Visit report: uncrewed aerial crane

The buyer fits out lifting gear for hydropower and cableway operators. Each machine goes to one operator's mountain sites, where helicopters are hard to book and no road reaches the work. They want an electric heavy-lift multirotor drone for hoisting, 30 a year.

What it must do:
- Lift 300 kg on a sling, and hover with it in still air for 0.11 h (about six and a half minutes).
- Fly from the operators' 6 m square pads, with the rotor tips inside the pad's edges.
- Travel on their trailer, whose bed takes 2 × 2 m. Parts may be taken off for the journey.
- Weigh no more than 300 kg ready to fly, without the load.
- Keep 650 mm clear of the ground under rotors and hook, because of stones and scrub.
- Take a 2 g landing without the load, with one side touching first.
- Work outdoors in showers.

What it must fit:
- The chargers on site serve lithium packs of 66.6 V nominal. One person changes the packs by hand, so none may exceed 15 kg.
- The slings end in steel rings of 13 mm bar. The load must be free to swing 30° any way. The pilot needs to read its weight and release it remotely, and the crew must be able to release it by hand.

Safety: losing one battery must not end the hover. Someone on the ground must be able to cut all motor power even if the flight computer has failed.

Our works is a machining and sheet-metal shop. It can't lay up composites, though it can buy them finished, and this volume doesn't justify moulds or casting tools.

---

**What the load makes of the aircraft**

I budget 250 kg for the aircraft with its packs, but size lift and structure for 280 kg, to cover leads and growth. With the load that is 580 kg. Six arms would each lift 580 × 9.81 / 6 = 0.95 kN. Gusts and climbing call for a margin, so I use 1.6 g. About 19 kg of drive and tube hangs on the end of each arm, so the net upward force there is (0.95 − 0.19) × 1.6 = 1.2 kN.

**Twelve rotors inside a 6 m pad**

Twelve 1.5 m rotors side by side in one ring need a radius of at least 750 / sin 15° = 2.9 m, so the tips sweep 7.3 m. That fails. Eight arms with stacked pairs, keeping 285 mm between neighbouring tips, sweep 6.2 m and fail too.

Six arms with pairs fit: the axes lie 1,785 mm from the middle and the tips sweep 5.07 m. The lower rotor works in the upper one's wake and the pair needs more power than two free rotors. I accept that.

**Two tubes to an arm**

A single 120 × 2 mm tube weighs about the same as two 60 × 2 mm tubes. Set 116 mm apart and rigidly tied, the two would have about twice its vertical stiffness (2.8 against 1.3 million mm⁴); real ties bend, so part of that gain is lost. They also give each motor its own cable duct. The price is sideways stiffness, about a quarter of the single tube's.

The tubes are bought roll-wrapped carbon, cut and drilled by their supplier. I estimate 8 Hz in sway, 15 to 18 Hz in twist and nod, and 86 Hz for the next mode. The rotors turn at 25 to 47 Hz in flight, so they pass the low modes while running up on the ground. Each rotor's two blades also pulse on the arm at 50 to 94 Hz, which meets the 86 Hz mode at 2,580 rpm. A tap test must confirm the modes, and the arm's stress at that speed has to be worked out before release.

Milled 6061 braces and cradles tie the tubes together. At the root, the moment puts 1.2 × 1.396 / 0.116 = 14.4 kN along each tube, which an 11 mm fitted bolt takes into a 7075 block. Bonded aluminium sleeves keep the bolts from crushing the tubes. Block and clamp pass 1.2 × 1.352 / 0.194 = 8.4 kN into each 4 mm hub plate through four 8 mm dowels.

**Getting onto the trailer**

Arms that only fold upward aren't enough. At 120° the lower ear stands 222 mm outside the hinge pin, so the aircraft measures 2 × (910 + 222) = 2.26 m. I therefore make the outer arms removable as well. With them off, the rest measures about 1.86 × 1.66 m. They come off in opposite pairs, to keep the weight centred on the skids.

A 16 mm hinge pin sits on top and a ball lock pin 232 mm below it. The flight moment loads the lock pin with 1.2 × 875 / 232 = 4.5 kN, against a rating of 110 kN. A sensor checks each lock pin, and the motors start only with all six home. No lead crosses the joint: a blade connector in each tube closes as the arm is spread.

**Motors without gearboxes**

Hover takes an estimated 39 N m from an upper motor and 32 N m from a lower one, at 2,200 rpm. A gearbox would allow a smaller motor, but twelve of them would need oil, seals and inspection. I buy a frameless outrunner rated 48 N m, 65 N m peak.

At 56 KV it gives 0.17 N m per ampere, so rated torque needs 281 A and peak 381 A. The controller gives 300 and 400 A. No-load speed is 3,730 rpm at 66.6 V and 3,020 rpm at 54 V, above the 2,800 rpm peak.

Two 6005 bearings carry the shaft. One is held both ways and takes thrust of either sign. The other floats on a wave spring. The shaft is 42CrMo4; base and bell are turned and milled 6061.

**The load hangs on the arms, not the plates**

The bottom plate is 4 mm thick, with a well and six air windows cut in it, so it shouldn't carry the hook. One beam between two opposite arms would put 2.35 kN on each of its ends. A six-armed spider puts 4.7 / 6 = 0.78 kN on each arm, and its 24 × 25 mm arms see about 110 MPa at their weakest section. 7075 yields at about 470 MPa, so that is comfortable.

A ring load cell on the spider reads the weight. A link with two crossed pins gives 30° of swing each way. The bought release hook is rated 750 kg, has a servo and a hand lever, and its 20 mm throat takes the 13 mm ring.

**Six packs, one bus, a separate stop**

At an estimated 112 kW, 0.11 h takes 12.3 kWh. Six packs of 66.6 V and 36 Ah hold 14.4 kWh and weigh 13.5 kg each; five packs for the same 81 kg would exceed 15 kg. They drop in between the arms onto blind-mate connectors, with uneven corners so that they go in one way round only.

Two copper rings join them. Every pack has a 700 A fuse and every motor a 250 A fuse. If one pack drops out, the other five give 336 A each in hover.

The stop receiver has its own aerial and hand-held button. Two channels, each fed by its own pack, hold the six contactors closed. The flight controller has no part in this. Avionics run from two packs ahead of their contactors, so they work with the bus dead.

**Leads, water and heading**

Each tube carries an 11 mm power pair and a 3 mm data lead, fixed below its cross bolts. Rubber discs hold them at the tube's mouth. Three phase leads run from each controller to its motor.

Busbars and avionics lie in a closed room behind plastic walls, foam strips and rubber seals, with drains in its floor. The bus carries 1,680 A, which would upset a compass, so two satellite aerials 480 mm apart give the heading.

**Standing on rough ground**

The lower rotors reach about 235 mm below the arm's centre line, so 650 mm of clearance needs that line at 885 mm. I set it at 1,000 mm. At the skids' height, a sling that swings 30° is 938 × tan 30° = 542 mm from the middle. Skids only 420 mm out would stop it at about 23°. I put skids and cross tubes 600 mm out, which leaves (600 − 542) × cos 30° = 50 mm beside the sling's middle: 24 mm for the tees and 26 mm for the sling itself.

Four legs splay by 25° and two struts by 12°. Legs, struts, skids and cross tubes are all of 40 × 2 mm aluminium tube. One milled tee serves every joint on the skids.

**What thirty a year means for making it**

Plates, walls and busbars are cut flat from sheet. Highly loaded fittings are milled from 7075 and lighter ones from 6061. Round parts are turned, and frame tubes are sawn. Seals are cut from sheet, so nothing needs a mould.

**Assembly and service**

The landing frame comes first, then the bottom plate, connectors and busbars. The spider goes in from above with root blocks and hook already on it. Inner tubes, forks and leads follow, then avionics, walls and top plate. Outer arms are built on the bench and pinned on; motors, propellers and packs come last.

The hatch opens onto the avionics. With the propeller off, a key reaches the motor's screws through the bell's vents.

**Check against the brief**

Besides the tests and sums named above and below, two matters are still open, and the model has neither: the larger rotors, stronger motors and further packs that the hover may need, and a layout of the loose arms on the trailer.

- Payload 300 kg: to be tested. Peak torque should lift 1.6 times take-off weight, and 1.4 times on packs run down to 54 V, but only in short bursts: it draws about 330 A through each motor's 250 A fuse. I set the flight controller to end each burst after 10 s; the fuse's melting curve must confirm that time.
- Hover 0.11 h: to be tested, and the weakest promise. A more cautious estimate of 164 kW gives 4.5 minutes from the same 12.3 kWh. A thrust stand must decide. If it confirms 164 kW, the hover takes 164 × 0.11 = 18 kWh and, at the same speed, about 39 × 164 / 112 = 57 N m from an upper motor rated 48 N m. Larger rotors, stronger motors and more packs then have to be worked out before release, and their weight checked against the 300 kg limit. The sites' height counts too: at 2,000 m the air is about 18% thinner than at sea level, which takes about 10% more power and rotor speed. The buyer must still name the highest site, so that hover and lift can be worked out for it.
- 6 m pad: met, 5.07 m.
- 2 × 2 m trailer: met for the aircraft with its outer arms off; missed if only folded. Room on the bed for the six loose arms still has to be laid out.
- 300 kg ready to fly: 250 kg budgeted, 280 kg allowed for; to be weighed.
- 650 mm clearance: met, about 765 mm under the lower rotors and 810 mm under the hook with its beam open.
- 2 g landing on one skid: to be tested. If two legs take it all, each sees 3.0 kN, about 14 MPa at its bolt hole, before bending. Their splay also pushes the skid outward with 5.5 × tan 25° = 2.6 kN. If the cross tubes share that among all six legs and struts, each bends with 2.6 / 6 × 0.877 = 0.38 kN m, about 180 MPa. A 1.5 mm wall would see about 230 MPa, too close to the 240 MPa or so at which 6061 yields. Each socket passes its share of the bending into the 4 mm bottom plate through three M6 screws; I still have to work out plate and screws before a drop test.
- Showers: to be tested. The motors are open and rely on varnished windings.
- 66.6 V and 15 kg packs: met, 13.5 kg.
- Sling ring, weight reading and both releases: met.
- 30° swing: met. The hook itself swings 30°, and a sling that hangs below the skids is then 542 mm out at their height, while skids and cross tubes lie 600 mm out.
- One battery lost: to be tested with the hover power. On paper the other five give 336 A each, inside their 700 A peak. Full peak power isn't available, as it would draw about 800 A a pack through 700 A fuses. I set the flight controller to hold each remaining pack below 700 A, or they could trip in turn and drop the aircraft.
- Independent stop: met.
- 30 a year without moulds or lay-up: met.

design.py (build123d, millimetres) builds the pieces and their assembly, and ends with product, the parts list, where each made piece names the folder of its shop programs. Its other words: bodies: what moves as one, the first standing still; joins: how the copies of a body hold; joints: a tree, each at 0 in the pose drawn; stops: copies that meet at the end of a range; cables: drawn only; order: each copy with the way it comes from, and how far; show: about six seconds of the product at work; yearly: how many are made in a year; spec: the ratings, loads, sizes and flows of such a product; drives: what moves each axis; tools: tool points with their payload; balances: it walks, flies, swims or balances; tolerances: datums, sizes and fits that matter, by piece. Part 1 of 4:

FILE: design.py
"""Heavy-lift coaxial multirotor drone for hoisting 300 kg: six folding twin-tube arms, twelve rotors."""

import math
from functools import cache

from build123d import *


# Layout. Hub and arm sizes count from the hub's middle: x along an arm, z up.
ARMS, ARM_STEP, PAYLOAD_KG = 6, 60, 300
HUB_Z = 1000
ROTOR_X = 1785
FOLD_X = 910
UPPER_POSE = (95, 160, 0, 92, 150, 177)
LOWER_POSE = (91, 100, 60, 97, 143, 6)

# Metric threads: pitch, clearance hole; cap screw's head and key; button head and its height; nut's flats, hexagon and height
PITCH = {3: 0.5, 4: 0.7, 5: 0.8, 6: 1, 8: 1.25, 10: 1.5, 12: 1.75, 16: 2}
CLEAR = {3: 3.4, 4: 4.5, 5: 5.5, 6: 6.6, 8: 9, 16: 16.5}
CAP_HEAD = {4: (7, 3), 5: (8.5, 4), 6: (10, 5), 8: (13, 6)}
BUTTON_HEAD = {3: (5.7, 1.65, 2), 4: (7.6, 2.2, 2.5)}
LOCK_NUT = {5: (8, 4.7, 6.2), 6: (10, 5.2, 7), 10: (16, 8.4, 11.4), 12: (18, 10.8, 14.4), 16: (24, 14.8, 19.6)}
WASHER = {10: (10.5, 20, 2), 12: (13, 24, 2.5), 20: (21, 37, 3)}  # bore, outside, thickness
CLINCH = {6: (8.75, 0.9, 11, 4), 8: (10.5, 1.4, 12.7, 5.5)}  # hole and shank, body and its height
THREAD_DEPTH = {4: 10, 6: 14, 8: 15}  # of blind holes
LEAD_IN = 0.5
GLAND_H, GLAND_W = 0.75, 1.35  # an O-ring's room, as shares of its cord
GROUND_PIN_D, PIN_HEAD_D, PIN_FLATS = 15.97, 22, 19  # hinge pins and blade screws

# Arm tubes: roll-wrapped carbon with its fibres along and round the tube (E 90, G 5 GPa), and a glass ply on each face against the aluminium.
# The lay-up tunes the arm: it sways at 8 Hz, twists at 15 to 18, nods at 18 and has its next mode at 86, while the rotors turn at 25 to 47 Hz.
TUBE_D, TUBE_WALL, TUBE_Z = 60, 2, 58
TUBE_SEAT = 60.2  # takes the tube at its upper limit
SLEEVE_D, FOLD_SLEEVE_L, FOLD_SLEEVE_BORE, ROOT_SLEEVE_L, ROOT_SLEEVE_BORE = 55.75, 100, 52, 140, 50  # anti-crush sleeves, bonded in
TUBE_DRAIN_D, INNER_DRAINS, OUTER_DRAINS = 5, (780,), (1035, 1725)  # in each tube's underside
SLIT, END_PLUG = 3, (4, 17)
CABLE_SLOT_X, CABLE_SLOT = 1650, (62, 42, 8.5)  # in each outer tube, toward the other: length, width, corner

# Each tube carries the leads of one motor, under its cross bolts: each lane's y and z from the tube's axis
POWER_D, PHASE_D, SIGNAL_D, SUPPLY_D, LANYARD_D = 11, 9, 3, 1.8, 1.5
POWER_LANE, SIGNAL_LANE = (7, -15), (18, -10)
GROMMET_T, GROMMET_GRIP = 4, 0.4
POWER_DROP, SIGNAL_DROP = (-8, 10, 18), (-20, 14)  # where they leave for the slot, from its middle: x, stagger and lean; x and y

# Hub
HUB_H, PLATE_T = 190, 4
HUB_FLAT, HUB_TIP = 450, 492
WALL_OUT, WALL_T, WALL_L = 444, 2.5, 416
WALL_SLOTS, WALL_PITCH, WALL_SLOT = 9, 34, (16, 156)
WALL_HOLE_AT, WALL_HOLE_D = (172, 12), 6
TAB_AT, TAB_W, TAB_PLAY = (-170, -51, 51, 170), 24, 0.4
STANDOFF_D, STANDOFF_AT = 10, (-102, 0, 102)
INNER_STANDOFF_AT, SIDE_STANDOFF_OUT = 78, 300  # seven standoffs round each bay guide its pack and steady the top plate
ROOT_T, ROOT_W, ROOT_WAIST, ROOT_WAIST_H, ROOT_CORNER = 22, 80, 48, 56, 8.5
ROOT_BLOCK_X, ROOT_CLAMP_X = 389, 477
ROOT_SCREW_Y, ROOT_PINCH_Z = 32, 10
# An arm's moment goes into each plate through four dowels, 8.4 kN at 1.6 g, and out of each tube through a fitted bolt, 14 kN
DOWEL_D, DOWEL_L, DOWEL_Y, DOWEL_SEAT, DOWEL_DEPTH, DOWEL_HOLE = 8, 12, 21, 7.98, 9, 8.03  # tight in block and clamp; the plates lift off
FIT_D, FIT_HOLE, FIT_L, FIT_THREAD_L, FIT_HEAD = 11, 11.02, 95, 19.5, (16, 6.4)  # DIN 609 M10
HATCH_FLAT, HATCH_T, HATCH_OPENING, HATCH_SCREW_R = 170, 2.5, 150, 160
WELL_D, WELL_WALL, WELL_H, WELL_PLAY = 200, 2, 79, 0.4  # the hook swings in it

# Busbars and avionics lie in a closed room in the hub's middle
BAY_WALL_OUT, BAY_WALL_T, BAY_WALL_L, BAY_TAB_AT, BAY_TAB_W = 244.5, 3, 228, (-58, 58), 16
BAY_SEAL_W, BAY_SEAL_T, BAY_SEAL_SQUEEZE = 10, 4, 1.2
ARM_SEAL_X, ARM_SEAL_W, ARM_SEAL_T = 268, 54, 4
SEAL_SIGNAL_Z, SEAL_SWITCH_Z = -30, -20
WELL_SEAL_T, HOOK_LEAD, HOOK_LEAD_HOLE = 10, (0, -70), 8
GASKET_T, GASKET_SQUEEZED = 4, 2.8  # soft foam, which the hatch's six screws squeeze all round the rim
FLOOR_DRAIN_R, FLOOR_DRAIN_D = 240, 4.5

# Load path
SPIDER_T, SPIDER_W, SPIDER_HUB, SPIDER_FILLET, SPIDER_R = 25, 24, 90, 20, 392
SPIDER_HOLD_DOWN_R = 330
SPIDER_POCKET = (40, 25.8, 6.5)
KEY_D, KEY_L, KEY_Y, KEY_DEPTH, KEY_HOLE = 4, 16, 24.5, 10, (4.5, 9)  # a spring pin keeps the hanger from turning
CELL_D, CELL_H = 44, 15
PIN_D, PIN_HOLE = 16, 16.03
HOOK_PIN_Z, LINK_W, LINK_SPAN = -38, 30, 36
LINK_END, LINK_FLAT, LINK_STOP, HOOK_SWING = 16, 8, 17, 30
CLEVIS_W, CLEVIS_GAP, HANGER_L = 59.8, 30.4, 64
HOOK_W, HOOK_CASE_Z, HOOK_FOOT_Z, HOOK_CHEEKS, HOOK_THROAT = 68, -54, -94, 30, (-12, 8, -56)  # throat: front, back, top
BEAM_PIVOT, BEAM_T, BEAM_PIN_D, BEAM_TAIL, BEAM_JAW, BEAM_SWING = (18, -82), 12, 12, 46, 40, 60
LATCH_PIVOT, LATCH_SHAFT_D, LATCH_ROLLER_D, LATCH_LEVER, LATCH_LIFT = (-22, -40), 8, 10, 36, 20

# Packs and busbars: sizes count outward through a side wall, and along it
PACK_OUT, PACK_DEEP, PACK_W, PACK_PLAY = 341, 170, 250, 1
PACK_CORNERS = (30, 10)  # inner and outer: the bay takes a pack one way round only
PACK_EAR_AT, PACK_EAR_T, PACK_EAR_THREAD, THUMB_WAIST, THUMB_L = 142, 12, 4, 14, 22
BAIL, BAIL_D = (72, 150), 12
PAD_T, PAD_SQUEEZED, PAD_RIM = 4, 3, 28
PLUG_OUT, PLUG_L, PLUG_W, PLUG_FOOT = 252, 76, 90, 12
PLUG_TOWER_OUT, PLUG_TOWER, PLUG_BLADE, PLUG_BLADE_AT, PLUG_PLAY = 274, (28, 56, 45), (6, 18, 28), 13, 0.5
PLUG_SCREW, PLUG_LEAD, PLUG_HOLD_LEAD = (266, 37), (228, 38), (221, 40)
POLE_OUT, POLE_AT = 228, 17
BUS_T, BUS_W = 3, 28
MINUS_R, MINUS_Z, PLUS_R, PLUS_Z = 202, -74, 124, -55
FUSE_PITCH, BRANCH_PITCH, FUSE_T = 61, 51, 3
PACK_FUSE, MOTOR_FUSE = (36, 32, 28), (30, 22, 20)  # their ceramic bodies
BRANCH_Y, RETURN_Y = 26, 45  # a motor's fuse and its minus lug lie this far beside the spider's arm
LUG_T, LUG_REACH, LUG_H, LUG_L, LUG_AXIS, LANE_X = 3, 24, 34, 38, 6, 255  # the leads reach their lanes at LANE_X
TERMINAL_L, TERMINAL_WASHER = 18, (18, 2)

# Avionics
TRAY_FLAT, TRAY_T, TRAY_POST_R, TRAY_POST_H = 118, 4, 75, 40
TRAY_POSTS = (60, 120, 240, 300)
TRAY_TOP = SPIDER_T / 2 + TRAY_POST_H + TRAY_T
BOARD_X, BOARD_W, BOARD_L, BOARD_T, BOARD_INSET, BOARD_POST_H = 72, 64, 100, 1.6, 5, 8
SUPPLY_SOCKET_X, CONTROL_SOCKET_X, AUX_SOCKET_X = 8, -9, 12
PEG_D, PEG_INSET, PEG_PAIR = 3, 4.6, 2.35  # of the Micro-Fit 3.0 sockets
CONTROLLER, DAMPER_AT, DAMPER_H = (44, 110, 20), (29, 24), 8
PORT, PORT_PITCH, PORT_Z, SIDE_PORTS = (7, 4, 5), 8.6, 15.5, 12  # the flight controller's latching sockets
END_PORTS, END_PORT_Z = (0, -12, 12), 7
RADIO_Y, RADIO, RADIO_SCREW_X = 94, (44, 34, 16), 28
STOP_Y, STOP, STOP_SCREW_X = -104, (60, 32, 20), 36
HOLD_Z, HOLD_LANES, STOP_AERIAL_Z, STOP_SUPPLY_Z, SWITCH_PORTS = 4, (140, 146, 152), 10, 13.5, (12, 21)
CABLE_WAY_Y, CABLE_WAY_D = -72, 24
RECEIVER, RECEIVER_SCREW_X, RECEIVER_HOLE = (88, 64, 22), 19, 24
SWITCH_AT, AERIAL_AT, AERIAL_STUD = (85, 40), (30, 215), 13
PUCK_D, PUCK_H, HEADING_X, STOP_AERIAL_AT = 48, 18, 240, (0, -218)  # the two satellite aerials, 480 apart, give the heading to half a degree
RECEIVER_RING, SWITCH_RING, AERIAL_RING = (50, 2.5), (18, 2), (8, 1.5)  # an O-ring under each of them seals the roof: bore and cord
CAMERA_OUT, CAMERA_SCREW, CAMERA_D, CAMERA_DROP = 412, 28, 46, 64
CAMERA_LEAD, CAMERA_LEAD_HOLE = (14, -160), 8

# Fold: x counts from the joint face
FOLD_W, FOLD_T, FOLD_H, FOLD_REACH = 80, 30, 185, 110
FOLD_RING_D, FOLD_RIB, FOLD_WEB, FOLD_FILLET = 67, 14, 10, 10.5
FOLD_SHOULDER, FOLD_PASSAGE, TUBE_END = 12, 50, 14
# A blade connector in each passage closes as the arm is spread; its flange lies between shoulder and tube
COUPLER_L, COUPLER_PLAY, COUPLER_KEY = 42, 0.2, (22.5, 12)
COUPLER_SEAT, COUPLER_RING, COUPLER_RING_X, FACE_RING = (52.5, 30), (49, 2), 22, (43, 2)  # O-rings seal each half in its sleeve, and the plug on the socket
KNIVES = ((7, 16, 4, 22), (17, 9, 2, 12))  # power and signal: each side's y, length, thickness, height
FOLD_BOLT_X = (48, 82)
FOLD_WINDOWS, FOLD_WINDOW_H, FOLD_CORNER = ((50, 77), (85, 102)), 44, 6.5
FOLD_POCKET = (70, 48, 8.5, 26)  # lightens the block
PINCH_W, PINCH_L, PINCH_TOP, PINCH_Z = 20, 14, 107, 101
SAW_D, SAW_W, SAW_END_X, SAW_DEPTH = 63, 2, 66, 2
PIN_Z, EAR_R, EAR_HEEL, EAR_BACK_Z = 116, 21, (-4, 94), 102
EAR_GAP, TONGUE_W, RELIEF_R, RELIEF_UP = 50.3, 48, 7.5, 2
FOLD_ANGLE, BEAK_R, BEAK_FLAT = 120, 4, (6, 24)
STOW_EAR_R, STOW_HOLE = 10.5, 16.4  # second holes, which line up when the arm is folded and take the lock pin
# A sensor faces the lock pin's tip, beyond the far ear. It sees the pin up to 0.6 short of home and loses it by 1.9, before the balls enter the ear
SENSOR_D, SENSOR_PITCH, SENSOR_L, SENSOR_GAP = 8, 1, 18, 0.5
SENSOR_BRIDGE, SENSOR_EYE_R, SENSOR_FOOT_R, SENSOR_SCREW_X, SENSOR_SCREW_Y = (16, 22), 9, 6, (8, 22), -32
BUSH_D, BUSH_L, BUSH_FLANGE = 18, 17, (24, 1)
HINGE_PIN = dict(length=80.2, head=6, flats_from=2, thread=12, thread_l=20, relief=(9.4, 4))
LOCK_GRIP, LOCK_TIP, LOCK_DRAW, LOCK_HOLE = 80, 14.5, 105, 16.1  # the tongue's hole is bored at the top of H11, so that the pin goes in by hand

# Braces and speed controllers
BRACE_X, BRACE_T, CRADLE_X, CRADLE_T = (1305, 1690), 16, (1505, 1610), 10
BRACE_RING_D, BRACE_NECK, BRACE_FILLET, BRACE_EAR, BRACE_SCREW_Z, CRADLE_SCREW_Z = 67, 20, 4.5, (12, 102), -5, 17
CRADLE_NECK_H = 48  # over this height a cradle's neck is as thick as a brace
ESC, ESC_EAR, ESC_INLET = (165, 50, 32), (4, 16), 16  # its ears lie on the first cradle and the last brace

# Motor bracket: x counts from the rotor's axis
BRACKET_W, BRACKET_H, BRACKET_SLAB, BRACKET_L, BRACKET_FLARE_Z = 90, 106, 8, 80, 91
BRACKET_RING_D, BRACKET_NECK, BRACKET_FILLET = 72, 28, 6.5
BRACKET_WINDOW = (66, 95, 26, 46)  # bottom, top and the widths there
BRACKET_SEAT_DEPTH, BRACKET_SLIT_W = 12, 2
CORNER_HOLE_Y, CORNER_HOLE = 37, (4, 7)  # in the slab's ends: diameter and depth
LINK_BOLT, LINK_PLATE, LINK_TAIL = (25, 12), (76, 38, 4), 18
LAMP_X, LAMP_D, LAMP_H, LAMP_STUD = -60, 28, 16, 13

# Motor
MOTOR_D, MOTOR_SCREW, SPIGOT_D, SPIGOT_H = 185, 31, 56, 2
BASE_D, BASE_FLAT_D, BASE_T, BASE_RIM = 178, 130, 6, 2.5
TOWER_D, TOWER_H, CARRIER_D, CARRIER_WALL, CARRIER_STEP_D, BASE_RIBS, BASE_RIB = 58, 57, 125.95, 3, 130, 4, 5
BASE_VENTS, BASE_VENT_R, BASE_SPOKE, DRAIN_D, DRAIN_AT, POCKET_CORNER = 6, (69, 83), 8, 10, (51, 12), 6.5
BEARING_BORE, BEARING_D, BEARING_W, BEARING_Z, BEARING_LAND = 25, 47, 12, (6, 40), 41  # 6005
BEARING_SEAT, JOURNAL_D = 46.985, 25.01  # M7 and k5; the bearings are sealed, with C3 clearance
# The first bearing, between its shoulder and a circlip, takes the thrust either way up. The second floats in H6, between a wave spring and a circlip.
FLOATING_SEAT, FLOAT, WAVE_SPRING, CIRCLIP_T, CIRCLIP_GROOVE = 47.01, 0.3, (46.5, 40, 2), 1.75, (49.5, 1.85)
STATOR_D, STATOR_BORE, STATOR_Z, STACK, SLOTS, END_TURN = 170, 126, 12, 46, 36, 4
AIR_GAP, POLES, RING_BORE, RING_Z = 0.6, 42, 180, (8, 64)
BELL_RIM_Z, BELL_TOP, BELL_FLAT_D, BELL_FLOOR, BELL_RECESS_D, BELL_SPIGOT = 67, 74, 90, 64.5, 174, (179.95, 4)
BELL_VENTS, BELL_VENT_R, BELL_SPOKE = 8, (38, 83), 11  # a key reaches the motor's screws through them
PILOT_D, PILOT_H, YOKE_SCREW, PILOT_PLAY = 38, 3, 18, 0.05
# Thread and seat have one diameter, so that the shaft guides the bell before the magnets reach the stator.
COLLAR_D, SHAFT_HEAD_H, SHAFT_SEAT_D, SHAFT_END, SHAFT_FLATS = 31, 5, 20, 104, (17, 6)
FINE_PITCH, SHAFT_NECK, SHAFT_RELIEF = 1.5, 73, (17.8, 3)

# Propeller, 1.5 m
PIVOT_X, YOKE_W, YOKE_T, YOKE_BOSS_L, CAP_T = 50, 50, 14, 52, 4
WASHER_D, WASHER_T, PIVOT_HOLE, HARD_WASHER = 40, 1, 16.3, (10.5, 28, 4)
HEAD_POCKET, HEAD_POCKET_DEPTH = (19.3, 24, 6.5), 4.5  # keeps a blade screw from turning
# Two disc springs in series lift a floating washer against the blade's root: 650 N, and 565 to 695 N on a stack 0.35 thin or thick
DISC_D, DISC_BORE, DISC_T, DISC_FITTED = 31.5, 16.3, 0.8, 1.2  # DIN 2093 C, 1.85 high when free
PRESSURE_T, PRESSURE_GAP, DISC_POCKET_D, DISC_DRAIN_D, DISC_DRAIN_R = 1.5, 0.5, 32, 2.5, 14
BLADE_ROOT_W, BLADE_ROOT_T, BLADE_ROOT_L, BLADE_BAND, DRAFT = 44, 14, 38, 2, 3
DISC_Z = YOKE_T + PRESSURE_GAP - 2 * DISC_FITTED
YOKE_H = YOKE_T + PRESSURE_GAP + PRESSURE_T + BLADE_ROOT_T + 2 * WASHER_T
BLADE_SCREW = dict(length=YOKE_H + CAP_T - HEAD_POCKET_DEPTH, head=4, flats_from=0, thread=10, thread_l=18, relief=(7.7, 3))
BLADE_Z = BELL_TOP + YOKE_H - WASHER_T - BLADE_ROOT_T / 2
CAMBER, TRAILING_T, BLADE_STOW = 0.025, 1.2, 88
BLADE_ROWS = (  # from the pivot, leading edge, chord, thickness, fullness (1 is the shank), pitch angle
    (28, 20, 40, 13, 1, 0),
    (50, 21, 44, 13, 0.9, 1),
    (80, 24, 61, 13, 0.5, 9),
    (110, 29, 91, 12, 0.2, 17),
    (145, 32, 108, 11, 0, 21),
    (200, 32, 108, 10, 0, 20),
    (280, 31, 102, 8.5, 0, 17),
    (380, 28, 93, 7, 0, 14),
    (490, 25, 81, 5.8, 0, 11.5),
    (595, 21, 68, 4.6, 0, 9.5),
    (700, 17, 54, 3.4, 0, 8),
)

# Landing frame, from the floor. At the skids' height, a sling that swings 30° is 542 from the middle
LEG_D, LEG_WALL, LEG_SEAT, LEG_LEAN, STRUT_LEAN = 40, 2, 40.2, 25.3, 11.6
SKID_X, SKID_Z, SKID_L, LEG_Y, CROSS_Y = 600, 24, 1320, 390, 600
TEE_W, TEE_NECK, TEE_H, TEE_SOCKET_D, TEE_SCREW, TEE_SLIT = 47, 35, 75, 46, (13, 27.5), 2
SOCKET_HEAD_D, SOCKET_HEAD_H, SOCKET_D, SOCKET_FLOOR, SOCKET_L = 54, 22, 48, 26, 70
SOCKET_SCREW_R, SOCKET_BOLT_Z, SOCKET_FLATS, SOCKET_SPOT = 16, 52, 45, 14
FERRULE_D, FERRULE_BORE, FERRULE_L, FERRULE_END = 48, 39, 26, 5

# Sizes that follow
PLATE_TOP = HUB_H / 2 + PLATE_T
BEARING_TOP = BEARING_Z[1] + BEARING_W
CIRCLIP_Z = (BEARING_Z[0] - CIRCLIP_GROOVE[1], BEARING_TOP + FLOAT)  # where each groove begins
SHAFT_STEP = BEARING_TOP - 1
HANGER_SEAT = -SPIDER_T / 2 - HOOK_PIN_Z
HATCH_Z = PLATE_TOP + GASKET_SQUEEZED
STOW_PIN = (FOLD_T - STOW_EAR_R, PIN_Z + (FOLD_T - STOW_EAR_R) * math.tan(math.radians(90 - FOLD_ANGLE / 2)))
ESC_X = (CRADLE_X[0] + BRACE_X[1]) / 2
INNER_START = ROOT_BLOCK_X - (FOLD_BOLT_X[0] - FOLD_SHOULDER)
INNER_L = FOLD_X - TUBE_END - INNER_START
OUTER_START = FOLD_X + TUBE_END
OUTER_L = ROTOR_X + BRACKET_L / 2 - OUTER_START
END_HOLES = [(x - TUBE_END, CLEAR[6]) for x in FOLD_BOLT_X]  # each one's place along the tube, and its size
ROOT_HOLES = [(ROOT_BLOCK_X - INNER_START, FIT_HOLE)]
INNER_HOLES = ROOT_HOLES + [(INNER_L - x, hole) for x, hole in END_HOLES]
LEG_RISE = HUB_Z - PLATE_TOP - SKID_Z
LEG_SPAN, STRUT_SPAN = (LEG_RISE / math.cos(math.radians(lean)) for lean in (LEG_LEAN, STRUT_LEAN))
LEG_L, STRUT_L = (span - TEE_NECK - SOCKET_FLOOR for span in (LEG_SPAN, STRUT_SPAN))
LEG_HOLES, STRUT_HOLES = ([(length - SOCKET_BOLT_Z + SOCKET_FLOOR, CLEAR[6])] for length in (LEG_L, STRUT_L))
CROSS_L = 2 * (SKID_X - TEE_NECK)
BLADE_SWING = math.degrees(math.atan2(YOKE_W / 2, YOKE_BOSS_L / 2 - PIVOT_X) - math.asin(BLADE_ROOT_W / 2 / math.hypot(YOKE_W / 2, PIVOT_X - YOKE_BOSS_L / 2)))

X, Y, Z = Vector(1, 0, 0), Vector(0, 1, 0), Vector(0, 0, 1)
UP, DOWN = (Align.CENTER, Align.CENTER, Align.MIN), (Align.CENTER, Align.CENTER, Align.MAX)
BOTH = (1, -1)
ARM_TURNS = [Rot(0, 0, ARM_STEP * k) for k in range(ARMS)]
SIDE_TURNS = [Rot(0, 0, ARM_STEP * (k + 0.5)) for k in range(ARMS)]


# ---------------------------------------------------------------- features

def polar(r, angle):
    return r * math.cos(math.radians(angle)), r * math.sin(math.radians(angle))


def four(x, y):
    return [(a * x, b * y) for a in BOTH for b in BOTH]


def around(turns, points):
    """The points, repeated at each of the turns about z."""
    return [tuple((turn * Pos(*p)).position)[:2] for turn in turns for p in points]


def facing(at, way):
    """A place whose z points along way: a hole's mouth or a screw's seat."""
    return Plane(origin=at, z_dir=way).location


def tangent(point, centre, r, side):
    """Where a line from the point touches the circle; side 1 is anticlockwise of the point."""
    dx, dy = point[0] - centre[0], point[1] - centre[1]
    x, y = polar(r, math.degrees(math.atan2(dy, dx) + side * math.acos(r / math.hypot(dx, dy))))
    return centre[0] + x, centre[1] + y


def belt(rounds):
    """The straight runs of an outline that goes anticlockwise round each (centre, radius) in turn."""
    corners = []
    for (a, ra), (b, rb) in zip(rounds, rounds[1:]):
        out = math.degrees(math.atan2(b[1] - a[1], b[0] - a[0]) - math.acos((ra - rb) / math.dist(a, b)))
        corners += [(c[0] + polar(r, out)[0], c[1] + polar(r, out)[1]) for c, r in ((a, ra), (b, rb))]
    return corners


def holes(mouths, d, depth, lead_in=0):
    with Locations(*mouths):
        Cylinder(d / 2, depth, align=DOWN, mode=Mode.SUBTRACT)
        if lead_in:
            Cone(d / 2, d / 2 + lead_in, lead_in, align=DOWN, mode=Mode.SUBTRACT)


def through_holes(mouths, d, depth, lead_in):
    holes(mouths, d, depth, lead_in)
    holes([m * Pos(0, 0, -depth) * Rot(180, 0, 0) for m in mouths], d, lead_in, lead_in)


def core_drill(d):
    return round(d - PITCH[d] + 0.01, 1)


def blind_threads(mouths, d):
    holes(mouths, d, THREAD_DEPTH[d])
    holes(mouths, core_drill(d), THREAD_DEPTH[d] + 3 * PITCH[d])


def cross_screw_holes(points, width, d):
    """Along y at each (x, z): clearance on the +y half, thread on the other."""
    holes([facing((x, width / 2, z), Y) for x, z in points], CLEAR[d], width / 2)
    holes([facing((x, -width / 2, z), -Y) for x, z in points], d, width / 2)


def circles(points, d):
    with Locations(*points):
        Circle(d / 2, mode=Mode.SUBTRACT)


def revolved(profile):
    """A turned body from its (radius, z) outline."""
    with BuildSketch(Plane.XZ) as section:
        Polygon(*profile, align=None)
    revolve(section.sketch, Axis.Z)


def turned(profile):
    """A solid one, from its outer profile alone."""
    revolved([(0, profile[0][1]), *profile, (0, profile[-1][1])])


def thread_relief(size, z):
    with BuildSketch(Plane.XY.offset(z)) as groove:
        Circle(size[0])
        Circle(size[0] / 2, mode=Mode.SUBTRACT)
    extrude(groove.sketch, size[1], mode=Mode.SUBTRACT)


def face_groove(ring, plane=Plane.XY, gap=0):
    """For an O-ring, sunk along the plane's normal; gap is what stays open between the two faces."""
    bore, cord = ring
    with BuildSketch(plane) as groove:
        Circle((bore + cord + GLAND_W * cord) / 2)
        Circle((bore + cord - GLAND_W * cord) / 2, mode=Mode.SUBTRACT)
    extrude(groove.sketch, GLAND_H * cord - gap, mode=Mode.SUBTRACT)


def pin_profile(length, head, thread, thread_l, grinding=0):
    """From the tip, without the thread's relief."""
    r, tip, c = GROUND_PIN_D / 2 + grinding, -length - thread_l, LEAD_IN + grinding
    return [(thread / 2 - 1, tip), (thread / 2, tip + 1), (thread / 2, -length), (r - c, -length), (r, c - length), (r, 0), (PIN_HEAD_D / 2, 0), (PIN_HEAD_D / 2, head)]


def ground_pin(length, head, flats_from, thread, thread_l, relief):
    """Its nut is tight on the shank's end; the origin lies under the head."""
    with BuildPart() as pin:
        turned(pin_profile(length, head, thread, thread_l))
        thread_relief(relief, -length - relief[1])
        with Locations(*[(s * PIN_FLATS, 0, flats_from) for s in BOTH]):
            Box(PIN_FLATS, PIN_HEAD_D, head, align=UP, mode=Mode.SUBTRACT)
    return pin.part


def sector_windows(count, radii, spoke):
    """Round-cornered windows between the spokes of a wheel; the first spoke lies along x."""
    with BuildSketch(mode=Mode.PRIVATE) as windows:
        Circle(radii[1])
        Circle(radii[0], mode=Mode.SUBTRACT)
        with PolarLocations(radii[1], count):
            Rectangle(2 * radii[1], spoke, mode=Mode.SUBTRACT)
        fillet(windows.vertices(), POCKET_CORNER)
    return windows.sketch


def tube(d, wall, length, cross_holes=(), bore=None):
    """Along x from 0, with bolt holes along y."""
    with BuildPart() as piece:
        with BuildSketch(Plane.YZ):
            Circle(d / 2)
            Circle((bore or d - 2 * wall) / 2, mode=Mode.SUBTRACT)
        extrude(amount=length)
        for x, hole in cross_holes:
            holes([facing((x, d / 2, 0), Y)], hole, d)
    return piece.part


# ---------------------------------------------------------------- hub

def socket_places():
    """Where the axes of legs and struts meet the hub's underside, from the hub's middle, and each one's lean."""
    leans = ((-LEG_Y, LEG_LEAN), (0, STRUT_LEAN), (LEG_Y, LEG_LEAN))
    return [(turn * Pos(SKID_X - LEG_RISE * math.tan(math.radians(lean)), y, -PLATE_TOP), lean) for turn in ARM_TURNS[::3] for y, lean in leans]


SOCKET_SCREWS = [polar(SOCKET_SCREW_R, a) for a in (0, 120, 240)]
ROOT_SCREWS = around(ARM_TURNS, [(x, s * ROOT_SCREW_Y) for x in (ROOT_BLOCK_X, ROOT_CLAMP_X) for s in BOTH])
ROOT_DOWELS = around(ARM_TURNS, [(x, s * DOWEL_Y) for x in (ROOT_BLOCK_X, ROOT_CLAMP_X) for s in BOTH])
GUIDE = PACK_PLAY + STANDOFF_D / 2
STANDOFFS = around(SIDE_TURNS, [(PACK_OUT + PACK_DEEP / 2 + GUIDE, s) for s in STANDOFF_AT]
                   + [at for s in BOTH for at in ((PACK_OUT - PACK_DEEP / 2 - GUIDE, s * INNER_STANDOFF_AT), (SIDE_STANDOFF_OUT, s * (PACK_W / 2 + GUIDE)))])
PACK_EARS = around(SIDE_TURNS, [(PACK_OUT, s * PACK_EAR_AT) for s in BOTH])
PLUG_SCREWS = around(SIDE_TURNS, [(PLUG_SCREW[0], s * PLUG_SCREW[1]) for s in BOTH])
HATCH_SCREWS = around(ARM_TURNS, [(HATCH_SCREW_R, 0)])
CAMERA_SCREWS = [(s * CAMERA_SCREW, -CAMERA_OUT) for s in BOTH]
BOARD_HOLES = four(BOARD_W / 2 - BOARD_INSET, BOARD_L / 2 - BOARD_INSET)
BOARD_POSTS = around(ARM_TURNS[::3], [(BOARD_X + x, y) for x, y in BOARD_HOLES])
RADIO_SCREWS = [(s * x, y) for x, y in ((RADIO_SCREW_X, RADIO_Y), (STOP_SCREW_X, STOP_Y)) for s in BOTH]
AERIALS = [("Aerial", AERIAL_AT), ("Stop aerial", STOP_AERIAL_AT), *[("Satellite aerial", (s * HEADING_X, 0)) for s in BOTH]]
SPIDER_HOLD_DOWNS = around(ARM_TURNS, [(SPIDER_HOLD_DOWN_R, 0)])
TRAY_SCREWS = [polar(TRAY_POST_R, a) for a in TRAY_POSTS]
BRANCH_X, RETURN_X = math.sqrt(PLUS_R**2 - BRANCH_Y**2), math.sqrt(MINUS_R**2 - RETURN_Y**2)
FEED_X = BRANCH_X + BRANCH_PITCH
PLUS_POSTS, MINUS_POLES, PLUS_POLES = around(ARM_TURNS, [(PLUS_R, 0)]), around(SIDE_TURNS, [(POLE_OUT, POLE_AT)]), around(SIDE_TURNS, [(POLE_OUT, -POLE_AT)])
PLUS_FINGER = (POLE_OUT - FUSE_PITCH, -POLE_AT)
BRANCHES, FEEDS, RETURNS = (around(ARM_TURNS, [(x, s * y) for s in BOTH]) for x, y in ((BRANCH_X, BRANCH_Y), (FEED_X, BRANCH_Y), (RETURN_X, RETURN_Y)))
PLUS_NUTS = BRANCHES + around(SIDE_TURNS, [PLUS_FINGER])
LOWER_PLUS_Z, LOWER_MINUS_Z = PLUS_Z + LUG_AXIS, MINUS_Z + BUS_T + LUG_AXIS


def hexagon(flat, corner):
    """Flats toward the arms."""
    with BuildSketch(mode=Mode.PRIVATE) as outline:
        RegularPolygon(flat, ARMS, major_radius=False, rotation=ARM_STEP / 2)
        fillet(outline.vertices(), corner)
    return outline.sketch


def plate_outline():
    """What both hub plates share: the rim, the slots for the walls' tabs, and the holes for screws and dowels."""
    with BuildSketch(mode=Mode.PRIVATE) as outline:
        RegularPolygon(HUB_FLAT, ARMS, major_radius=False)
        RegularPolygon(HUB_TIP, ARMS, major_radius=False, rotation=ARM_STEP / 2, mode=Mode.INTERSECT)
        fillet(outline.vertices(), 20)
        with Locations(*[turn * Pos(WALL_OUT - WALL_T / 2, s) for turn in SIDE_TURNS for s in TAB_AT]):
            Rectangle(WALL_T + TAB_PLAY, TAB_W + 2 * TAB_PLAY, mode=Mode.SUBTRACT)
        with Locations(*[turn * Pos(BAY_WALL_OUT - BAY_WALL_T / 2, s) for turn in SIDE_TURNS for s in BAY_TAB_AT]):
            Rectangle(BAY_WALL_T + TAB_PLAY, BAY_TAB_W + 2 * TAB_PLAY, mode=Mode.SUBTRACT)
        circles(ROOT_SCREWS, CLEAR[6])
        circles(ROOT_DOWELS, DOWEL_HOLE)
        circles(STANDOFFS, CLEAR[4])
    return outline.sketch


def pack_outline(play=0):
    with BuildSketch(mode=Mode.PRIVATE) as outline:
        with Locations((PACK_OUT, 0)):
            Rectangle(PACK_DEEP + 2 * play, PACK_W + 2 * play)
        for end, corner in zip((0, -1), PACK_CORNERS):
            fillet(outline.vertices().group_by(Axis.X)[end], corner + play)
    return outline.sketch


def make_top_plate():
    with BuildPart() as plate:
        with BuildSketch():
            add(plate_outline())
            add(hexagon(HATCH_OPENING, 20), mode=Mode.SUBTRACT)
            with Locations(*SIDE_TURNS):
                add(pack_outline(PACK_PLAY), mode=Mode.SUBTRACT)
            circles(PACK_EARS, CLINCH[6][0])
            circles(HATCH_SCREWS, 4)
            circles([at for _, at in AERIALS], CLEAR[6])
        extrude(amount=PLATE_T)
    return plate.part


def pack_window():
    """Cooling air rises through it to a pack's underside."""
    with BuildSketch(mode=Mode.PRIVATE) as window:
        with Locations((PACK_OUT + 6, 0)):
            RectangleRounded(PACK_DEEP - 2 * PAD_RIM - 24, PACK_W - 2 * PAD_RIM, 20)
    return window.sketch


def make_bottom_plate():
    with BuildPart() as plate:
        with BuildSketch():
            add(plate_outline())
            circles([(0, 0)], WELL_D + WELL_PLAY)
            with Locations(*SIDE_TURNS):
                add(pack_window(), mode=Mode.SUBTRACT)
            circles(around([at for at, _ in socket_places()], SOCKET_SCREWS) + PLUG_SCREWS, CLEAR[6])
            circles(PLUS_POSTS + FEEDS, CLEAR[8])
            circles(around(ARM_TURNS, [(FLOOR_DRAIN_R, 0)]), FLOOR_DRAIN_D)
            circles(CAMERA_SCREWS, 4)
            circles([CAMERA_LEAD], CAMERA_LEAD_HOLE)
        extrude(amount=PLATE_T)
    return plate.part


def make_well_guard():
    return tube(WELL_D, WELL_WALL, WELL_H)


def make_side_wall():
    with BuildPart() as wall:
        with BuildSketch():
            Rectangle(WALL_L, HUB_H - TAB_PLAY)
            with Locations(*[(s, 0) for s in TAB_AT]):
                Rectangle(TAB_W, HUB_H + 2 * PLATE_T - 1)
            with GridLocations(WALL_PITCH, 0, WALL_SLOTS, 1):
                RectangleRounded(*WALL_SLOT, 5, mode=Mode.SUBTRACT)
            circles([(s * WALL_HOLE_AT[0], WALL_HOLE_AT[1]) for s in BOTH], WALL_HOLE_D)
        extrude(amount=WALL_T)
    return wall.part


def make_bay_wall():
    """Parts a pack's bay from the busbars; the connector's foot passes under it."""
    with BuildPart() as wall:
        with BuildSketch():
            with Locations((0, -HUB_H / 2)):
                Rectangle(BAY_WALL_L, HUB_H - BAY_SEAL_T + BAY_SEAL_SQUEEZE, align=(Align.CENTER, Align.MIN))
            with Locations(*[(s, 0) for s in BAY_TAB_AT]):
                Rectangle(BAY_TAB_W, HUB_H + 2 * PLATE_T - 1)
            with Locations((0, -HUB_H / 2)):
                Rectangle(PLUG_W + 2 * TAB_PLAY, 2 * (PLUG_FOOT + 2 * TAB_PLAY), mode=Mode.SUBTRACT)
        extrude(amount=BAY_WALL_T)
    return wall.part


def make_bay_seal():
    """Sticks under the top plate and presses on a bay wall. Its notches open to the bay, so that rain from the tabs' slots runs off outside."""
    with BuildPart() as seal:
        with BuildSketch():
            Rectangle(BAY_SEAL_W, BAY_WALL_L, align=(Align.MAX, Align.CENTER))
            with Locations(*[(0, s) for s in BAY_TAB_AT]):
                Rectangle(2 * BAY_WALL_T, BAY_TAB_W, mode=Mode.SUBTRACT)
        extrude(amount=BAY_SEAL_T)
    return seal.part


def make_arm_seal():
    """Sits on an arm of the spider and shuts the gap between two bay walls. A knife slit to each hole lets the leads in"""
    with BuildPart() as seal:
        with BuildSketch():
            Rectangle(ARM_SEAL_W, HUB_H)
            Rectangle(SPIDER_W, SPIDER_T, mode=Mode.SUBTRACT)
            circles([(s * POWER_LANE[0], z) for s, low in zip(BOTH, (LOWER_PLUS_Z, LOWER_MINUS_Z)) for z in (TUBE_Z + POWER_LANE[1], low)], POWER_D - GROMMET_GRIP)
            circles([(SIGNAL_LANE[0], TUBE_Z + SIGNAL_LANE[1]), (-SIGNAL_LANE[0], SEAL_SIGNAL_Z), (-SIGNAL_LANE[0], SEAL_SWITCH_Z)], SIGNAL_D)
        extrude(amount=ARM_SEAL_T)
    return seal.part


def make_well_seal():
    """Shuts the hook's well from above, and gives as the spider bends under the load."""
    with BuildPart() as seal:
        with BuildSketch():
            Circle(WELL_D / 2 + WELL_WALL)
            Rectangle(LINK_W, CLEVIS_W, mode=Mode.SUBTRACT)
            circles([HOOK_LEAD], HOOK_LEAD_HOLE)
        extrude(amount=WELL_SEAL_T)
    return seal.part


def make_hatch_gasket():
    with BuildPart() as gasket:
        with BuildSketch():
            add(hexagon(HATCH_FLAT, 30))
            add(hexagon(HATCH_OPENING, 20), mode=Mode.SUBTRACT)
            circles(HATCH_SCREWS, CLEAR[4])
        extrude(amount=GASKET_T)
    return gasket.part


def make_standoff():
    with BuildPart() as standoff:
        Cylinder(STANDOFF_D / 2, HUB_H, align=UP)
        chamfer(standoff.edges().filter_by(GeomType.CIRCLE), LEAD_IN)
        blind_threads([facing((0, 0, HUB_H), Z), facing((0, 0, 0), -Z)], 4)
    return standoff.part


def make_hatch():
    with BuildPart() as hatch:
        with BuildSketch():
            add(hexagon(HATCH_FLAT, 30))
            circles(HATCH_SCREWS + [(s * RECEIVER_SCREW_X, 0) for s in BOTH], CLEAR[4])
            circles([(0, 0)], RECEIVER_HOLE)  # passes the receiver's plugs; it and the screws lie inside the O-ring
            circles([SWITCH_AT], CLEAR[16])
        extrude(amount=HATCH_T)
    return hatch.part


def make_avionics_tray():
    with BuildPart() as tray:
        with BuildSketch():
            add(hexagon(TRAY_FLAT, 20))
            circles(TRAY_SCREWS, CLEAR[4])
            circles(BOARD_POSTS + RADIO_SCREWS + four(*DAMPER_AT), 3)
            circles([(0, CABLE_WAY_Y)], CABLE_WAY_D)
        extrude(amount=TRAY_T)
    return tray.part


def root_body():
    """Stands between the hub's plates, across both tubes."""
    with BuildPart(mode=Mode.PRIVATE) as root:
        with BuildSketch(Plane.YZ):
            Rectangle(ROOT_W, HUB_H)
            with Locations(*[(s * (ROOT_WAIST + ROOT_W) / 2, 0) for s in BOTH]):
                RectangleRounded(ROOT_W, ROOT_WAIST_H, ROOT_CORNER, mode=Mode.SUBTRACT)
        extrude(amount=ROOT_T / 2, both=True)
        through_holes([facing((ROOT_T / 2, 0, s * TUBE_Z), X) for s in BOTH], TUBE_SEAT, ROOT_T, LEAD_IN)
        blind_threads([facing((0, y, s * HUB_H / 2), s * Z) for y, s in four(ROOT_SCREW_Y, 1)], 6)
        dowels = [facing((0, y, s * HUB_H / 2), s * Z) for y, s in four(DOWEL_Y, 1)]
        holes(dowels, DOWEL_SEAT, DOWEL_DEPTH)
        with Locations(*[mouth * Pos(0, 0, -DOWEL_DEPTH) for mouth in dowels]):  # the drill's point
            Cone(0, DOWEL_SEAT / 2, 0.3 * DOWEL_SEAT, align=DOWN, mode=Mode.SUBTRACT)
    return root.part


def make_root_block():
    """Takes the tubes' fitted bolts and one end of the load spider"""
    with BuildPart() as block:
        add(root_body())
        holes([facing((0, ROOT_W / 2, s * TUBE_Z), Y) for s in BOTH], FIT_HOLE, ROOT_W, LEAD_IN)
        with BuildSketch(Plane.YZ.offset(SPIDER_R - ROOT_BLOCK_X)):
            RectangleRounded(*SPIDER_POCKET)
        extrude(amount=-ROOT_T, mode=Mode.SUBTRACT)
        holes([facing((ROOT_T / 2, 0, 0), X)], CLEAR[8], ROOT_T)
    return block.part


def make_root_clamp():
    with BuildPart() as clamp:
        add(root_body())
        Box(ROOT_T, SLIT, 2 * TUBE_Z, mode=Mode.SUBTRACT)
        cross_screw_holes([(0, s * ROOT_PINCH_Z) for s in BOTH], ROOT_WAIST, 6)
    return clamp.part


def make_load_spider():
    with BuildPart() as spider:
        with BuildSketch() as star:
            Circle(SPIDER_HUB / 2)
            with PolarLocations(SPIDER_R / 2, ARMS):
                Rectangle(SPIDER_R, SPIDER_W)
            fillet([v for v in star.vertices() if math.hypot(v.X, v.Y) < SPIDER_HUB], SPIDER_FILLET)
            circles([(0, 0)], CLEAR[16])
            circles(SPIDER_HOLD_DOWNS, CLEAR[6])  # screws hold it here while it is routed
        extrude(amount=SPIDER_T / 2, both=True)
        blind_threads([facing((x, y, SPIDER_T / 2), Z) for x, y in TRAY_SCREWS], 4)
        blind_threads([turn * facing((SPIDER_R, 0, 0), X) for turn in ARM_TURNS], 8)
        holes([Pos(0, KEY_Y, SPIDER_T / 2)], KEY_D, SPIDER_T)
    return spider.part


def make_hook_hanger():
    """Origin on its pin; the shank goes up through spider and load cell."""
    point = 0.3 * KEY_HOLE[0]  # of the drill
    with BuildPart() as hanger:
        with BuildSketch(Plane.XZ):
            Circle(LINK_W / 2)
            Rectangle(LINK_W, HANGER_SEAT, align=(Align.CENTER, Align.MIN))
        extrude(amount=CLEVIS_W / 2, both=True)
        with Locations((0, 0, LINK_STOP)):
            Box(LINK_W, CLEVIS_GAP, 2 * LINK_W, align=DOWN, mode=Mode.SUBTRACT)
        with Locations((0, 0, HANGER_SEAT)):
            Cylinder(PIN_D / 2, HANGER_L, align=UP)
        chamfer(hanger.edges().sort_by(Axis.Z)[-1], 1.5)
        through_holes([facing((0, CLEVIS_W / 2, 0), Y)], PIN_HOLE, CLEVIS_W, LEAD_IN)
        with Locations((0, KEY_Y, HANGER_SEAT)):
            Cylinder(KEY_HOLE[0] / 2, KEY_HOLE[1] - point, align=DOWN, mode=Mode.SUBTRACT)
        with Locations((0, KEY_Y, HANGER_SEAT - KEY_HOLE[1])):
            Cone(0, KEY_HOLE[0] / 2, point, align=UP, mode=Mode.SUBTRACT)
    return hanger.part


def link_side(plane, end):
    """The bevels at that end meet the floor of its fork at the end of the swing."""
    corner = (LINK_STOP - LINK_W / 2 * math.sin(math.radians(HOOK_SWING))) / math.cos(math.radians(HOOK_SWING))
    right = [(LINK_W / 2, -LINK_SPAN - LINK_END), (LINK_W / 2, corner), (LINK_FLAT / 2, LINK_END)]
    with BuildSketch(mode=Mode.PRIVATE) as side:
        Polygon(*[(s * end * x, end * (LINK_SPAN / 2 + z)) for s in BOTH for x, z in right[::s]], align=None)
    return plane * side.sketch


def make_cross_link():
    with BuildPart() as link:
        extrude(link_side(Plane.XZ, 1), LINK_W / 2, both=True)
        extrude(link_side(Plane.YZ, -1), LINK_W / 2, both=True, mode=Mode.INTERSECT)
        through_holes([facing((0, LINK_W / 2, LINK_SPAN / 2), Y), facing((LINK_W / 2, 0, -LINK_SPAN / 2), X)], PIN_HOLE, LINK_W, LEAD_IN)
    return link.part


def busbar(radius, pole, screws, nuts):
    """A copper ring with a finger toward each pack, and holes for screws and for clinch nuts."""
    with BuildPart() as bar:
        with BuildSketch() as ring:
            Circle(radius + BUS_W / 2)
            with Locations(*[turn * Pos((pole[0] + radius) / 2 - BUS_W / 4, pole[1]) for turn in SIDE_TURNS]):
                SlotCenterToCenter(pole[0] - radius + BUS_W / 2, BUS_W - 4)
            Circle(radius - BUS_W / 2, mode=Mode.SUBTRACT)
            fillet([v for v in ring.vertices() if abs(math.hypot(v.X, v.Y) - radius - BUS_W / 2) < 0.01], 4)
            circles(screws, CLEAR[8])
            circles(nuts, CLINCH[8][0])
        extrude(amount=BUS_T)
    return bar.part


def make_plus_busbar():
    return busbar(PLUS_R, PLUS_FINGER, PLUS_POSTS, PLUS_NUTS)


def make_minus_busbar():
    return busbar(MINUS_R, (POLE_OUT, POLE_AT), MINUS_POLES, RETURNS)


def plug_room():
    with BuildSketch(mode=Mode.PRIVATE) as room:
        with Locations((PLUG_OUT, 0)):
            RectangleRounded(PLUG_L + 2, PLUG_W + 2, 3)
    return room.sketch


def make_pack_pad():
    with BuildPart() as pad:
        with BuildSketch():
            add(pack_outline())
            add(pack_window(), mode=Mode.SUBTRACT)
            add(plug_room(), mode=Mode.SUBTRACT)
        extrude(amount=PAD_T)
    return pad.part


def make_regulator_board():
    with BuildPart() as board:
        with BuildSketch():
            RectangleRounded(BOARD_W, BOARD_L, 3)
            circles(BOARD_HOLES, 3.2)
            y = BOARD_L / 2 - PEG_INSET
            circles([(SUPPLY_SOCKET_X, y), (AUX_SOCKET_X, -y), *[(CONTROL_SOCKET_X + s * PEG_PAIR, -y) for s in BOTH]], PEG_D)
        extrude(amount=BOARD_T)
    return board.part


# ---------------------------------------------------------------- arms

def make_inner_tube():
    with BuildPart() as piece:
        add(tube(TUBE_D, TUBE_WALL, INNER_L, INNER_HOLES))
        holes([facing((x - INNER_START, 0, -TUBE_D / 2), -Z) for x in INNER_DRAINS], TUBE_DRAIN_D, TUBE_D / 2)
    return piece.part


def outer_tube(down):
    """The cable slot faces -z; the drains face down, which is 1 or -1 along z."""
    with BuildPart() as piece:
        add(tube(TUBE_D, TUBE_WALL, OUTER_L, END_HOLES))
        with BuildSketch(), Locations((CABLE_SLOT_X - OUTER_START, 0)):
            RectangleRounded(*CABLE_SLOT)
        extrude(amount=-TUBE_D, mode=Mode.SUBTRACT)
        holes([facing((x - OUTER_START, 0, down * TUBE_D / 2), down * Z) for x in OUTER_DRAINS], TUBE_DRAIN_D, TUBE_D / 2)
    return piece.part


def make_outer_tube():
    return outer_tube(-1)


def make_lower_outer_tube():
    """It lies the other way up, so that the cable slots face each other."""
    return outer_tube(1)


def sleeve(length, bore, cross_holes):
    with BuildPart() as piece:
        add(tube(SLEEVE_D, 0, length, cross_holes, bore))
        chamfer([e for e in piece.edges().filter_by(GeomType.CIRCLE) if e.radius > bore / 2 + 1], LEAD_IN)
    return piece.part


def make_fold_sleeve():
    with BuildPart() as piece:
        add(sleeve(FOLD_SLEEVE_L, FOLD_SLEEVE_BORE, END_HOLES))
        holes([facing((0, 0, 0), -X)], *COUPLER_SEAT, LEAD_IN)
    return piece.part


def make_root_sleeve():
    return sleeve(ROOT_SLEEVE_L, ROOT_SLEEVE_BORE, ROOT_HOLES)


def make_cable_grommet():
    """Holds the leads off the tube's mouth and its cross bolt; it is slit like the arm seal"""
    with BuildPart() as grommet:
        with BuildSketch():
            Circle(TUBE_D / 2)
            circles([(s * POWER_LANE[0], POWER_LANE[1]) for s in BOTH], POWER_D - GROMMET_GRIP)
            circles([(s * SIGNAL_LANE[0], SIGNAL_LANE[1]) for s in BOTH], SIGNAL_D)
        extrude(amount=GROMMET_T)
    return grommet.part

def fold_section():
    """Across the arm: two ribbed rings on a web, each with a fin for its pinch screw."""
    ring, rib = FOLD_RING_D / 2, (FOLD_W / 2, FOLD_RIB / 2)
    cheek = tangent(rib, (0, 0), ring, 1)
    with BuildSketch(mode=Mode.PRIVATE) as outline:
        Rectangle(FOLD_WEB, 2 * TUBE_Z)
        for s in BOTH:
            with Locations((0, s * TUBE_Z)):
                Circle(ring)
                Polygon(*[(a * y, b * z) for a in BOTH for b, (y, z) in ((-a, cheek), (-a, rib), (a, rib), (a, cheek))], align=None)
            with Locations((0, s * (TUBE_Z + PINCH_TOP) / 2)):
                Rectangle(PINCH_W, PINCH_TOP - TUBE_Z)
        fillet([v for v in outline.vertices() if 0 < abs(v.X) <= PINCH_W / 2 + 0.01 and abs(v.Y) < PINCH_TOP - 1], FOLD_FILLET)
    return Plane.YZ * outline.sketch


def fold_cutouts():
    """From the side: the windows in the web, and what leaves a lug of each fin."""
    with BuildSketch(mode=Mode.PRIVATE) as cutouts:
        with Locations(*[((FOLD_T + FOLD_REACH - PINCH_L) / 2, s * (FOLD_H / 2 + PINCH_W)) for s in BOTH]):
            RectangleRounded(FOLD_REACH - PINCH_L - FOLD_T, 2 * PINCH_W, FOLD_CORNER)
        for start, end in FOLD_WINDOWS:
            with Locations(((start + end) / 2, 0)):
                RectangleRounded(end - start, FOLD_WINDOW_H, FOLD_CORNER)
    return Plane.XZ * cutouts.sketch


SAW_Z = TUBE_Z + TUBE_D / 2 - SAW_DEPTH + SAW_D / 2
FOLD_BOLTS = [(x, s * TUBE_Z) for x in FOLD_BOLT_X for s in BOTH]
PINCH_SCREWS = [(FOLD_REACH - PINCH_L / 2, s * PINCH_Z) for s in BOTH]


def fold_body():
    """What fork and tongue share: the block, and two slit sleeves toward +x, joined by posts."""
    with BuildPart(mode=Mode.PRIVATE) as body:
        extrude(Pos(FOLD_T, 0, 0) * fold_section(), FOLD_REACH - FOLD_T, dir=X)
        extrude(fold_cutouts(), FOLD_W / 2, both=True, mode=Mode.SUBTRACT)
        with Locations((FOLD_T / 2, 0, 0)):
            Box(FOLD_T, FOLD_W, FOLD_H)
        holes([facing((FOLD_REACH, 0, s * TUBE_Z), X) for s in BOTH], TUBE_SEAT, FOLD_REACH - FOLD_SHOULDER, LEAD_IN)
        holes([facing((0, 0, s * TUBE_Z), -X) for s in BOTH], FOLD_PASSAGE, FOLD_T, 2 * LEAD_IN)
        holes([facing((0, COUPLER_KEY[0], s * TUBE_Z), -X) for s in BOTH], COUPLER_KEY[1], FOLD_SHOULDER)
        with BuildSketch(Plane.YZ):
            RectangleRounded(*FOLD_POCKET[:3])
        extrude(amount=FOLD_POCKET[3], mode=Mode.SUBTRACT)
        with BuildSketch(Plane.XZ), Locations(*[((SAW_END_X + FOLD_REACH) / 2, s * SAW_Z) for s in BOTH]):
            SlotCenterToCenter(FOLD_REACH - SAW_END_X, SAW_D)
        extrude(amount=SAW_W / 2, both=True, mode=Mode.SUBTRACT)
        cross_screw_holes(FOLD_BOLTS, FOLD_W, 6)
        cross_screw_holes(PINCH_SCREWS, PINCH_W, 5)
    return body.part


def ear_outline(crown=()):
    """An ear from the side, drawn round the pin and each further (centre, radius)."""
    rounds = [*crown, ((0, PIN_Z), EAR_R)]
    with BuildSketch(mode=Mode.PRIVATE) as ear:
        for centre, r in rounds:
            with Locations(centre):
                Circle(r)
        Polygon((0, FOLD_H / 2), (FOLD_T, FOLD_H / 2), *belt([((FOLD_T, EAR_BACK_Z), 0), *rounds, (EAR_HEEL, 0)]), (0, EAR_HEEL[1]), align=None)
    return ear.sketch


def ears(beak=False):
    """The upper one has a lobe for the folded arm's lock pin. The beak's flat meets the tongue's shoulder when the arm is folded."""
    flat = Pos(0, PIN_Z) * Rot(0, 0, 270 - FOLD_ANGLE)
    tip = [(tuple((flat * Pos(PIN_Z - FOLD_H / 2 - BEAK_R, -along)).position)[:2], BEAK_R) for along in BEAK_FLAT[::-1]]
    with BuildSketch(mode=Mode.PRIVATE) as pair:
        add(ear_outline([(STOW_PIN, STOW_EAR_R)] + tip * beak))
        add(mirror(ear_outline(), Plane.XZ, mode=Mode.PRIVATE))
    return Plane.XZ * pair.sketch


def ear_gaps(reliefs=True):
    foot, narrow = FOLD_H / 2 + RELIEF_UP * reliefs, EAR_GAP - 2 * RELIEF_R
    with BuildSketch(mode=Mode.PRIVATE) as gaps:
        with Locations(*[(0, s * (foot + FOLD_W / 2)) for s in BOTH]):
            Rectangle(EAR_GAP, FOLD_W)
        if reliefs:  # in the corners
            with Locations(*[(0, s * foot) for s in BOTH]):
                Rectangle(narrow, 2 * RELIEF_UP)
            with Locations(*four(narrow / 2, foot)):
                Circle(RELIEF_R)
    return Plane.YZ * gaps.sketch


SENSOR_SEAT = Plane(origin=(0, FOLD_W / 2, -PIN_Z), x_dir=X, z_dir=Y).location  # on the fork's side, where the lock pin's tip comes out
SENSOR_SCREWS = [(x, SENSOR_SCREW_Y) for x in SENSOR_SCREW_X]
FORK_HOLES = [(0, PIN_Z), (0, -PIN_Z), STOW_PIN]
TONGUE_HOLES = [(0, PIN_Z, BUSH_D, 2 * LEAD_IN), (0, -PIN_Z, LOCK_HOLE, LEAD_IN), (*STOW_PIN, STOW_HOLE, LEAD_IN)]


def make_fold_fork():
    with BuildPart() as fork:
        extrude(ears(beak=True), FOLD_W / 2, both=True)
        add(fold_body())
        extrude(ear_gaps(), FOLD_T, both=True, mode=Mode.SUBTRACT)
        extrude(ear_gaps(reliefs=False), FOLD_T + FOLD_CORNER, dir=X, mode=Mode.SUBTRACT)
        through_holes([facing((x, FOLD_W / 2, z), Y) for x, z in FORK_HOLES], PIN_HOLE, FOLD_W, LEAD_IN)
        blind_threads([SENSOR_SEAT * Pos(*at) for at in SENSOR_SCREWS], 4)
    return fork.part


def make_fold_tongue():
    with BuildPart() as tongue:
        extrude(ears(), TONGUE_W / 2, both=True)
        add(fold_body())
        for x, z, d, lead_in in TONGUE_HOLES:
            through_holes([facing((x, TONGUE_W / 2, z), Y)], d, TONGUE_W, lead_in)
    return tongue.part


def make_hinge_pin():
    return ground_pin(**HINGE_PIN)


def sensor_outline():
    rounds = [((0, 0), SENSOR_EYE_R), *[(at, SENSOR_FOOT_R) for at in SENSOR_SCREWS]]
    with BuildSketch(mode=Mode.PRIVATE) as outline:
        Polygon(*belt(rounds + rounds[:1]), align=None)
        for centre, r in rounds:
            with Locations(centre):
                Circle(r)
    return outline.sketch


def sensor_foot():
    with BuildSketch(mode=Mode.PRIVATE) as foot, Locations((0, SENSOR_SCREW_Y + SENSOR_FOOT_R)):
        Rectangle(FOLD_W, 4 * SENSOR_FOOT_R, align=(Align.CENTER, Align.MAX))
    return foot.sketch


def make_sensor_bracket():
    """Stands on its foot and reaches over the lock pin's tip"""
    under, top = SENSOR_BRIDGE
    with BuildPart() as bracket:
        extrude(sensor_outline(), under)
        extrude(sensor_foot(), under, mode=Mode.INTERSECT)
        extrude(Pos(0, 0, under) * sensor_outline(), top - under)
        holes([Pos(x, y, top) for x, y in SENSOR_SCREWS], CLEAR[4], top)
        holes([Pos(0, 0, top)], SENSOR_D, top)
    return bracket.part


def brace_body(thickness):
    """Two rings on one slit neck: a screw across the neck draws both shut."""
    with BuildPart(mode=Mode.PRIVATE) as brace:
        with BuildSketch(Plane.YZ) as outline:
            Rectangle(BRACE_NECK, 2 * TUBE_Z)
            SlotOverall(2 * BRACE_EAR[1], BRACE_EAR[0], rotation=90)
            with Locations(*[(0, s * TUBE_Z) for s in BOTH]):
                Circle(BRACE_RING_D / 2)
            fillet([v for v in outline.vertices() if abs(v.X) > 1 and abs(v.X) < BRACE_NECK and abs(math.hypot(v.X, abs(v.Y) - TUBE_Z) - BRACE_RING_D / 2) < 0.01], BRACE_FILLET)
            Rectangle(SLIT, 2 * TUBE_Z, mode=Mode.SUBTRACT)
        extrude(amount=thickness / 2, both=True)
        through_holes([facing((thickness / 2, 0, s * TUBE_Z), X) for s in BOTH], TUBE_SEAT, thickness, LEAD_IN)
    return brace.part


def make_arm_brace():
    with BuildPart() as brace:
        add(brace_body(BRACE_T))
        holes([facing((0, BRACE_NECK / 2, BRACE_SCREW_Z), Y)], CLEAR[5], BRACE_NECK)
    return brace.part


def make_controller_cradle():
    """Thin rings on a thick neck, which the screw bends."""
    with BuildPart() as cradle:
        add(brace_body(BRACE_T))
        Box(BRACE_T, BRACE_RING_D, CRADLE_NECK_H, mode=Mode.INTERSECT)
        add(brace_body(CRADLE_T))
        holes([facing((0, BRACE_NECK / 2, z), Y) for z in (BRACE_SCREW_Z, CRADLE_SCREW_Z)], CLEAR[5], BRACE_NECK)
    return cradle.part


def bracket_end():
    """Along the arm: neck, ring, and cheeks that widen to the motor's slab."""
    half, ring, slab = BRACKET_W / 2, BRACKET_RING_D / 2, BRACKET_H - BRACKET_SLAB
    cheek = tangent((half, slab), (0, TUBE_Z), ring, -1)
    with BuildSketch(mode=Mode.PRIVATE) as end:
        Polygon(cheek, (half, slab), (half, BRACKET_H), (-half, BRACKET_H), (-half, slab), (-cheek[0], cheek[1]), align=None)
        Rectangle(BRACKET_NECK, TUBE_Z, align=(Align.CENTER, Align.MIN))
        with Locations((0, TUBE_Z)):
            Circle(ring)
        fillet([v for v in end.vertices() if 0 < v.Y < TUBE_Z - TUBE_D / 2], BRACKET_FILLET)
    return Plane.YZ * end.sketch
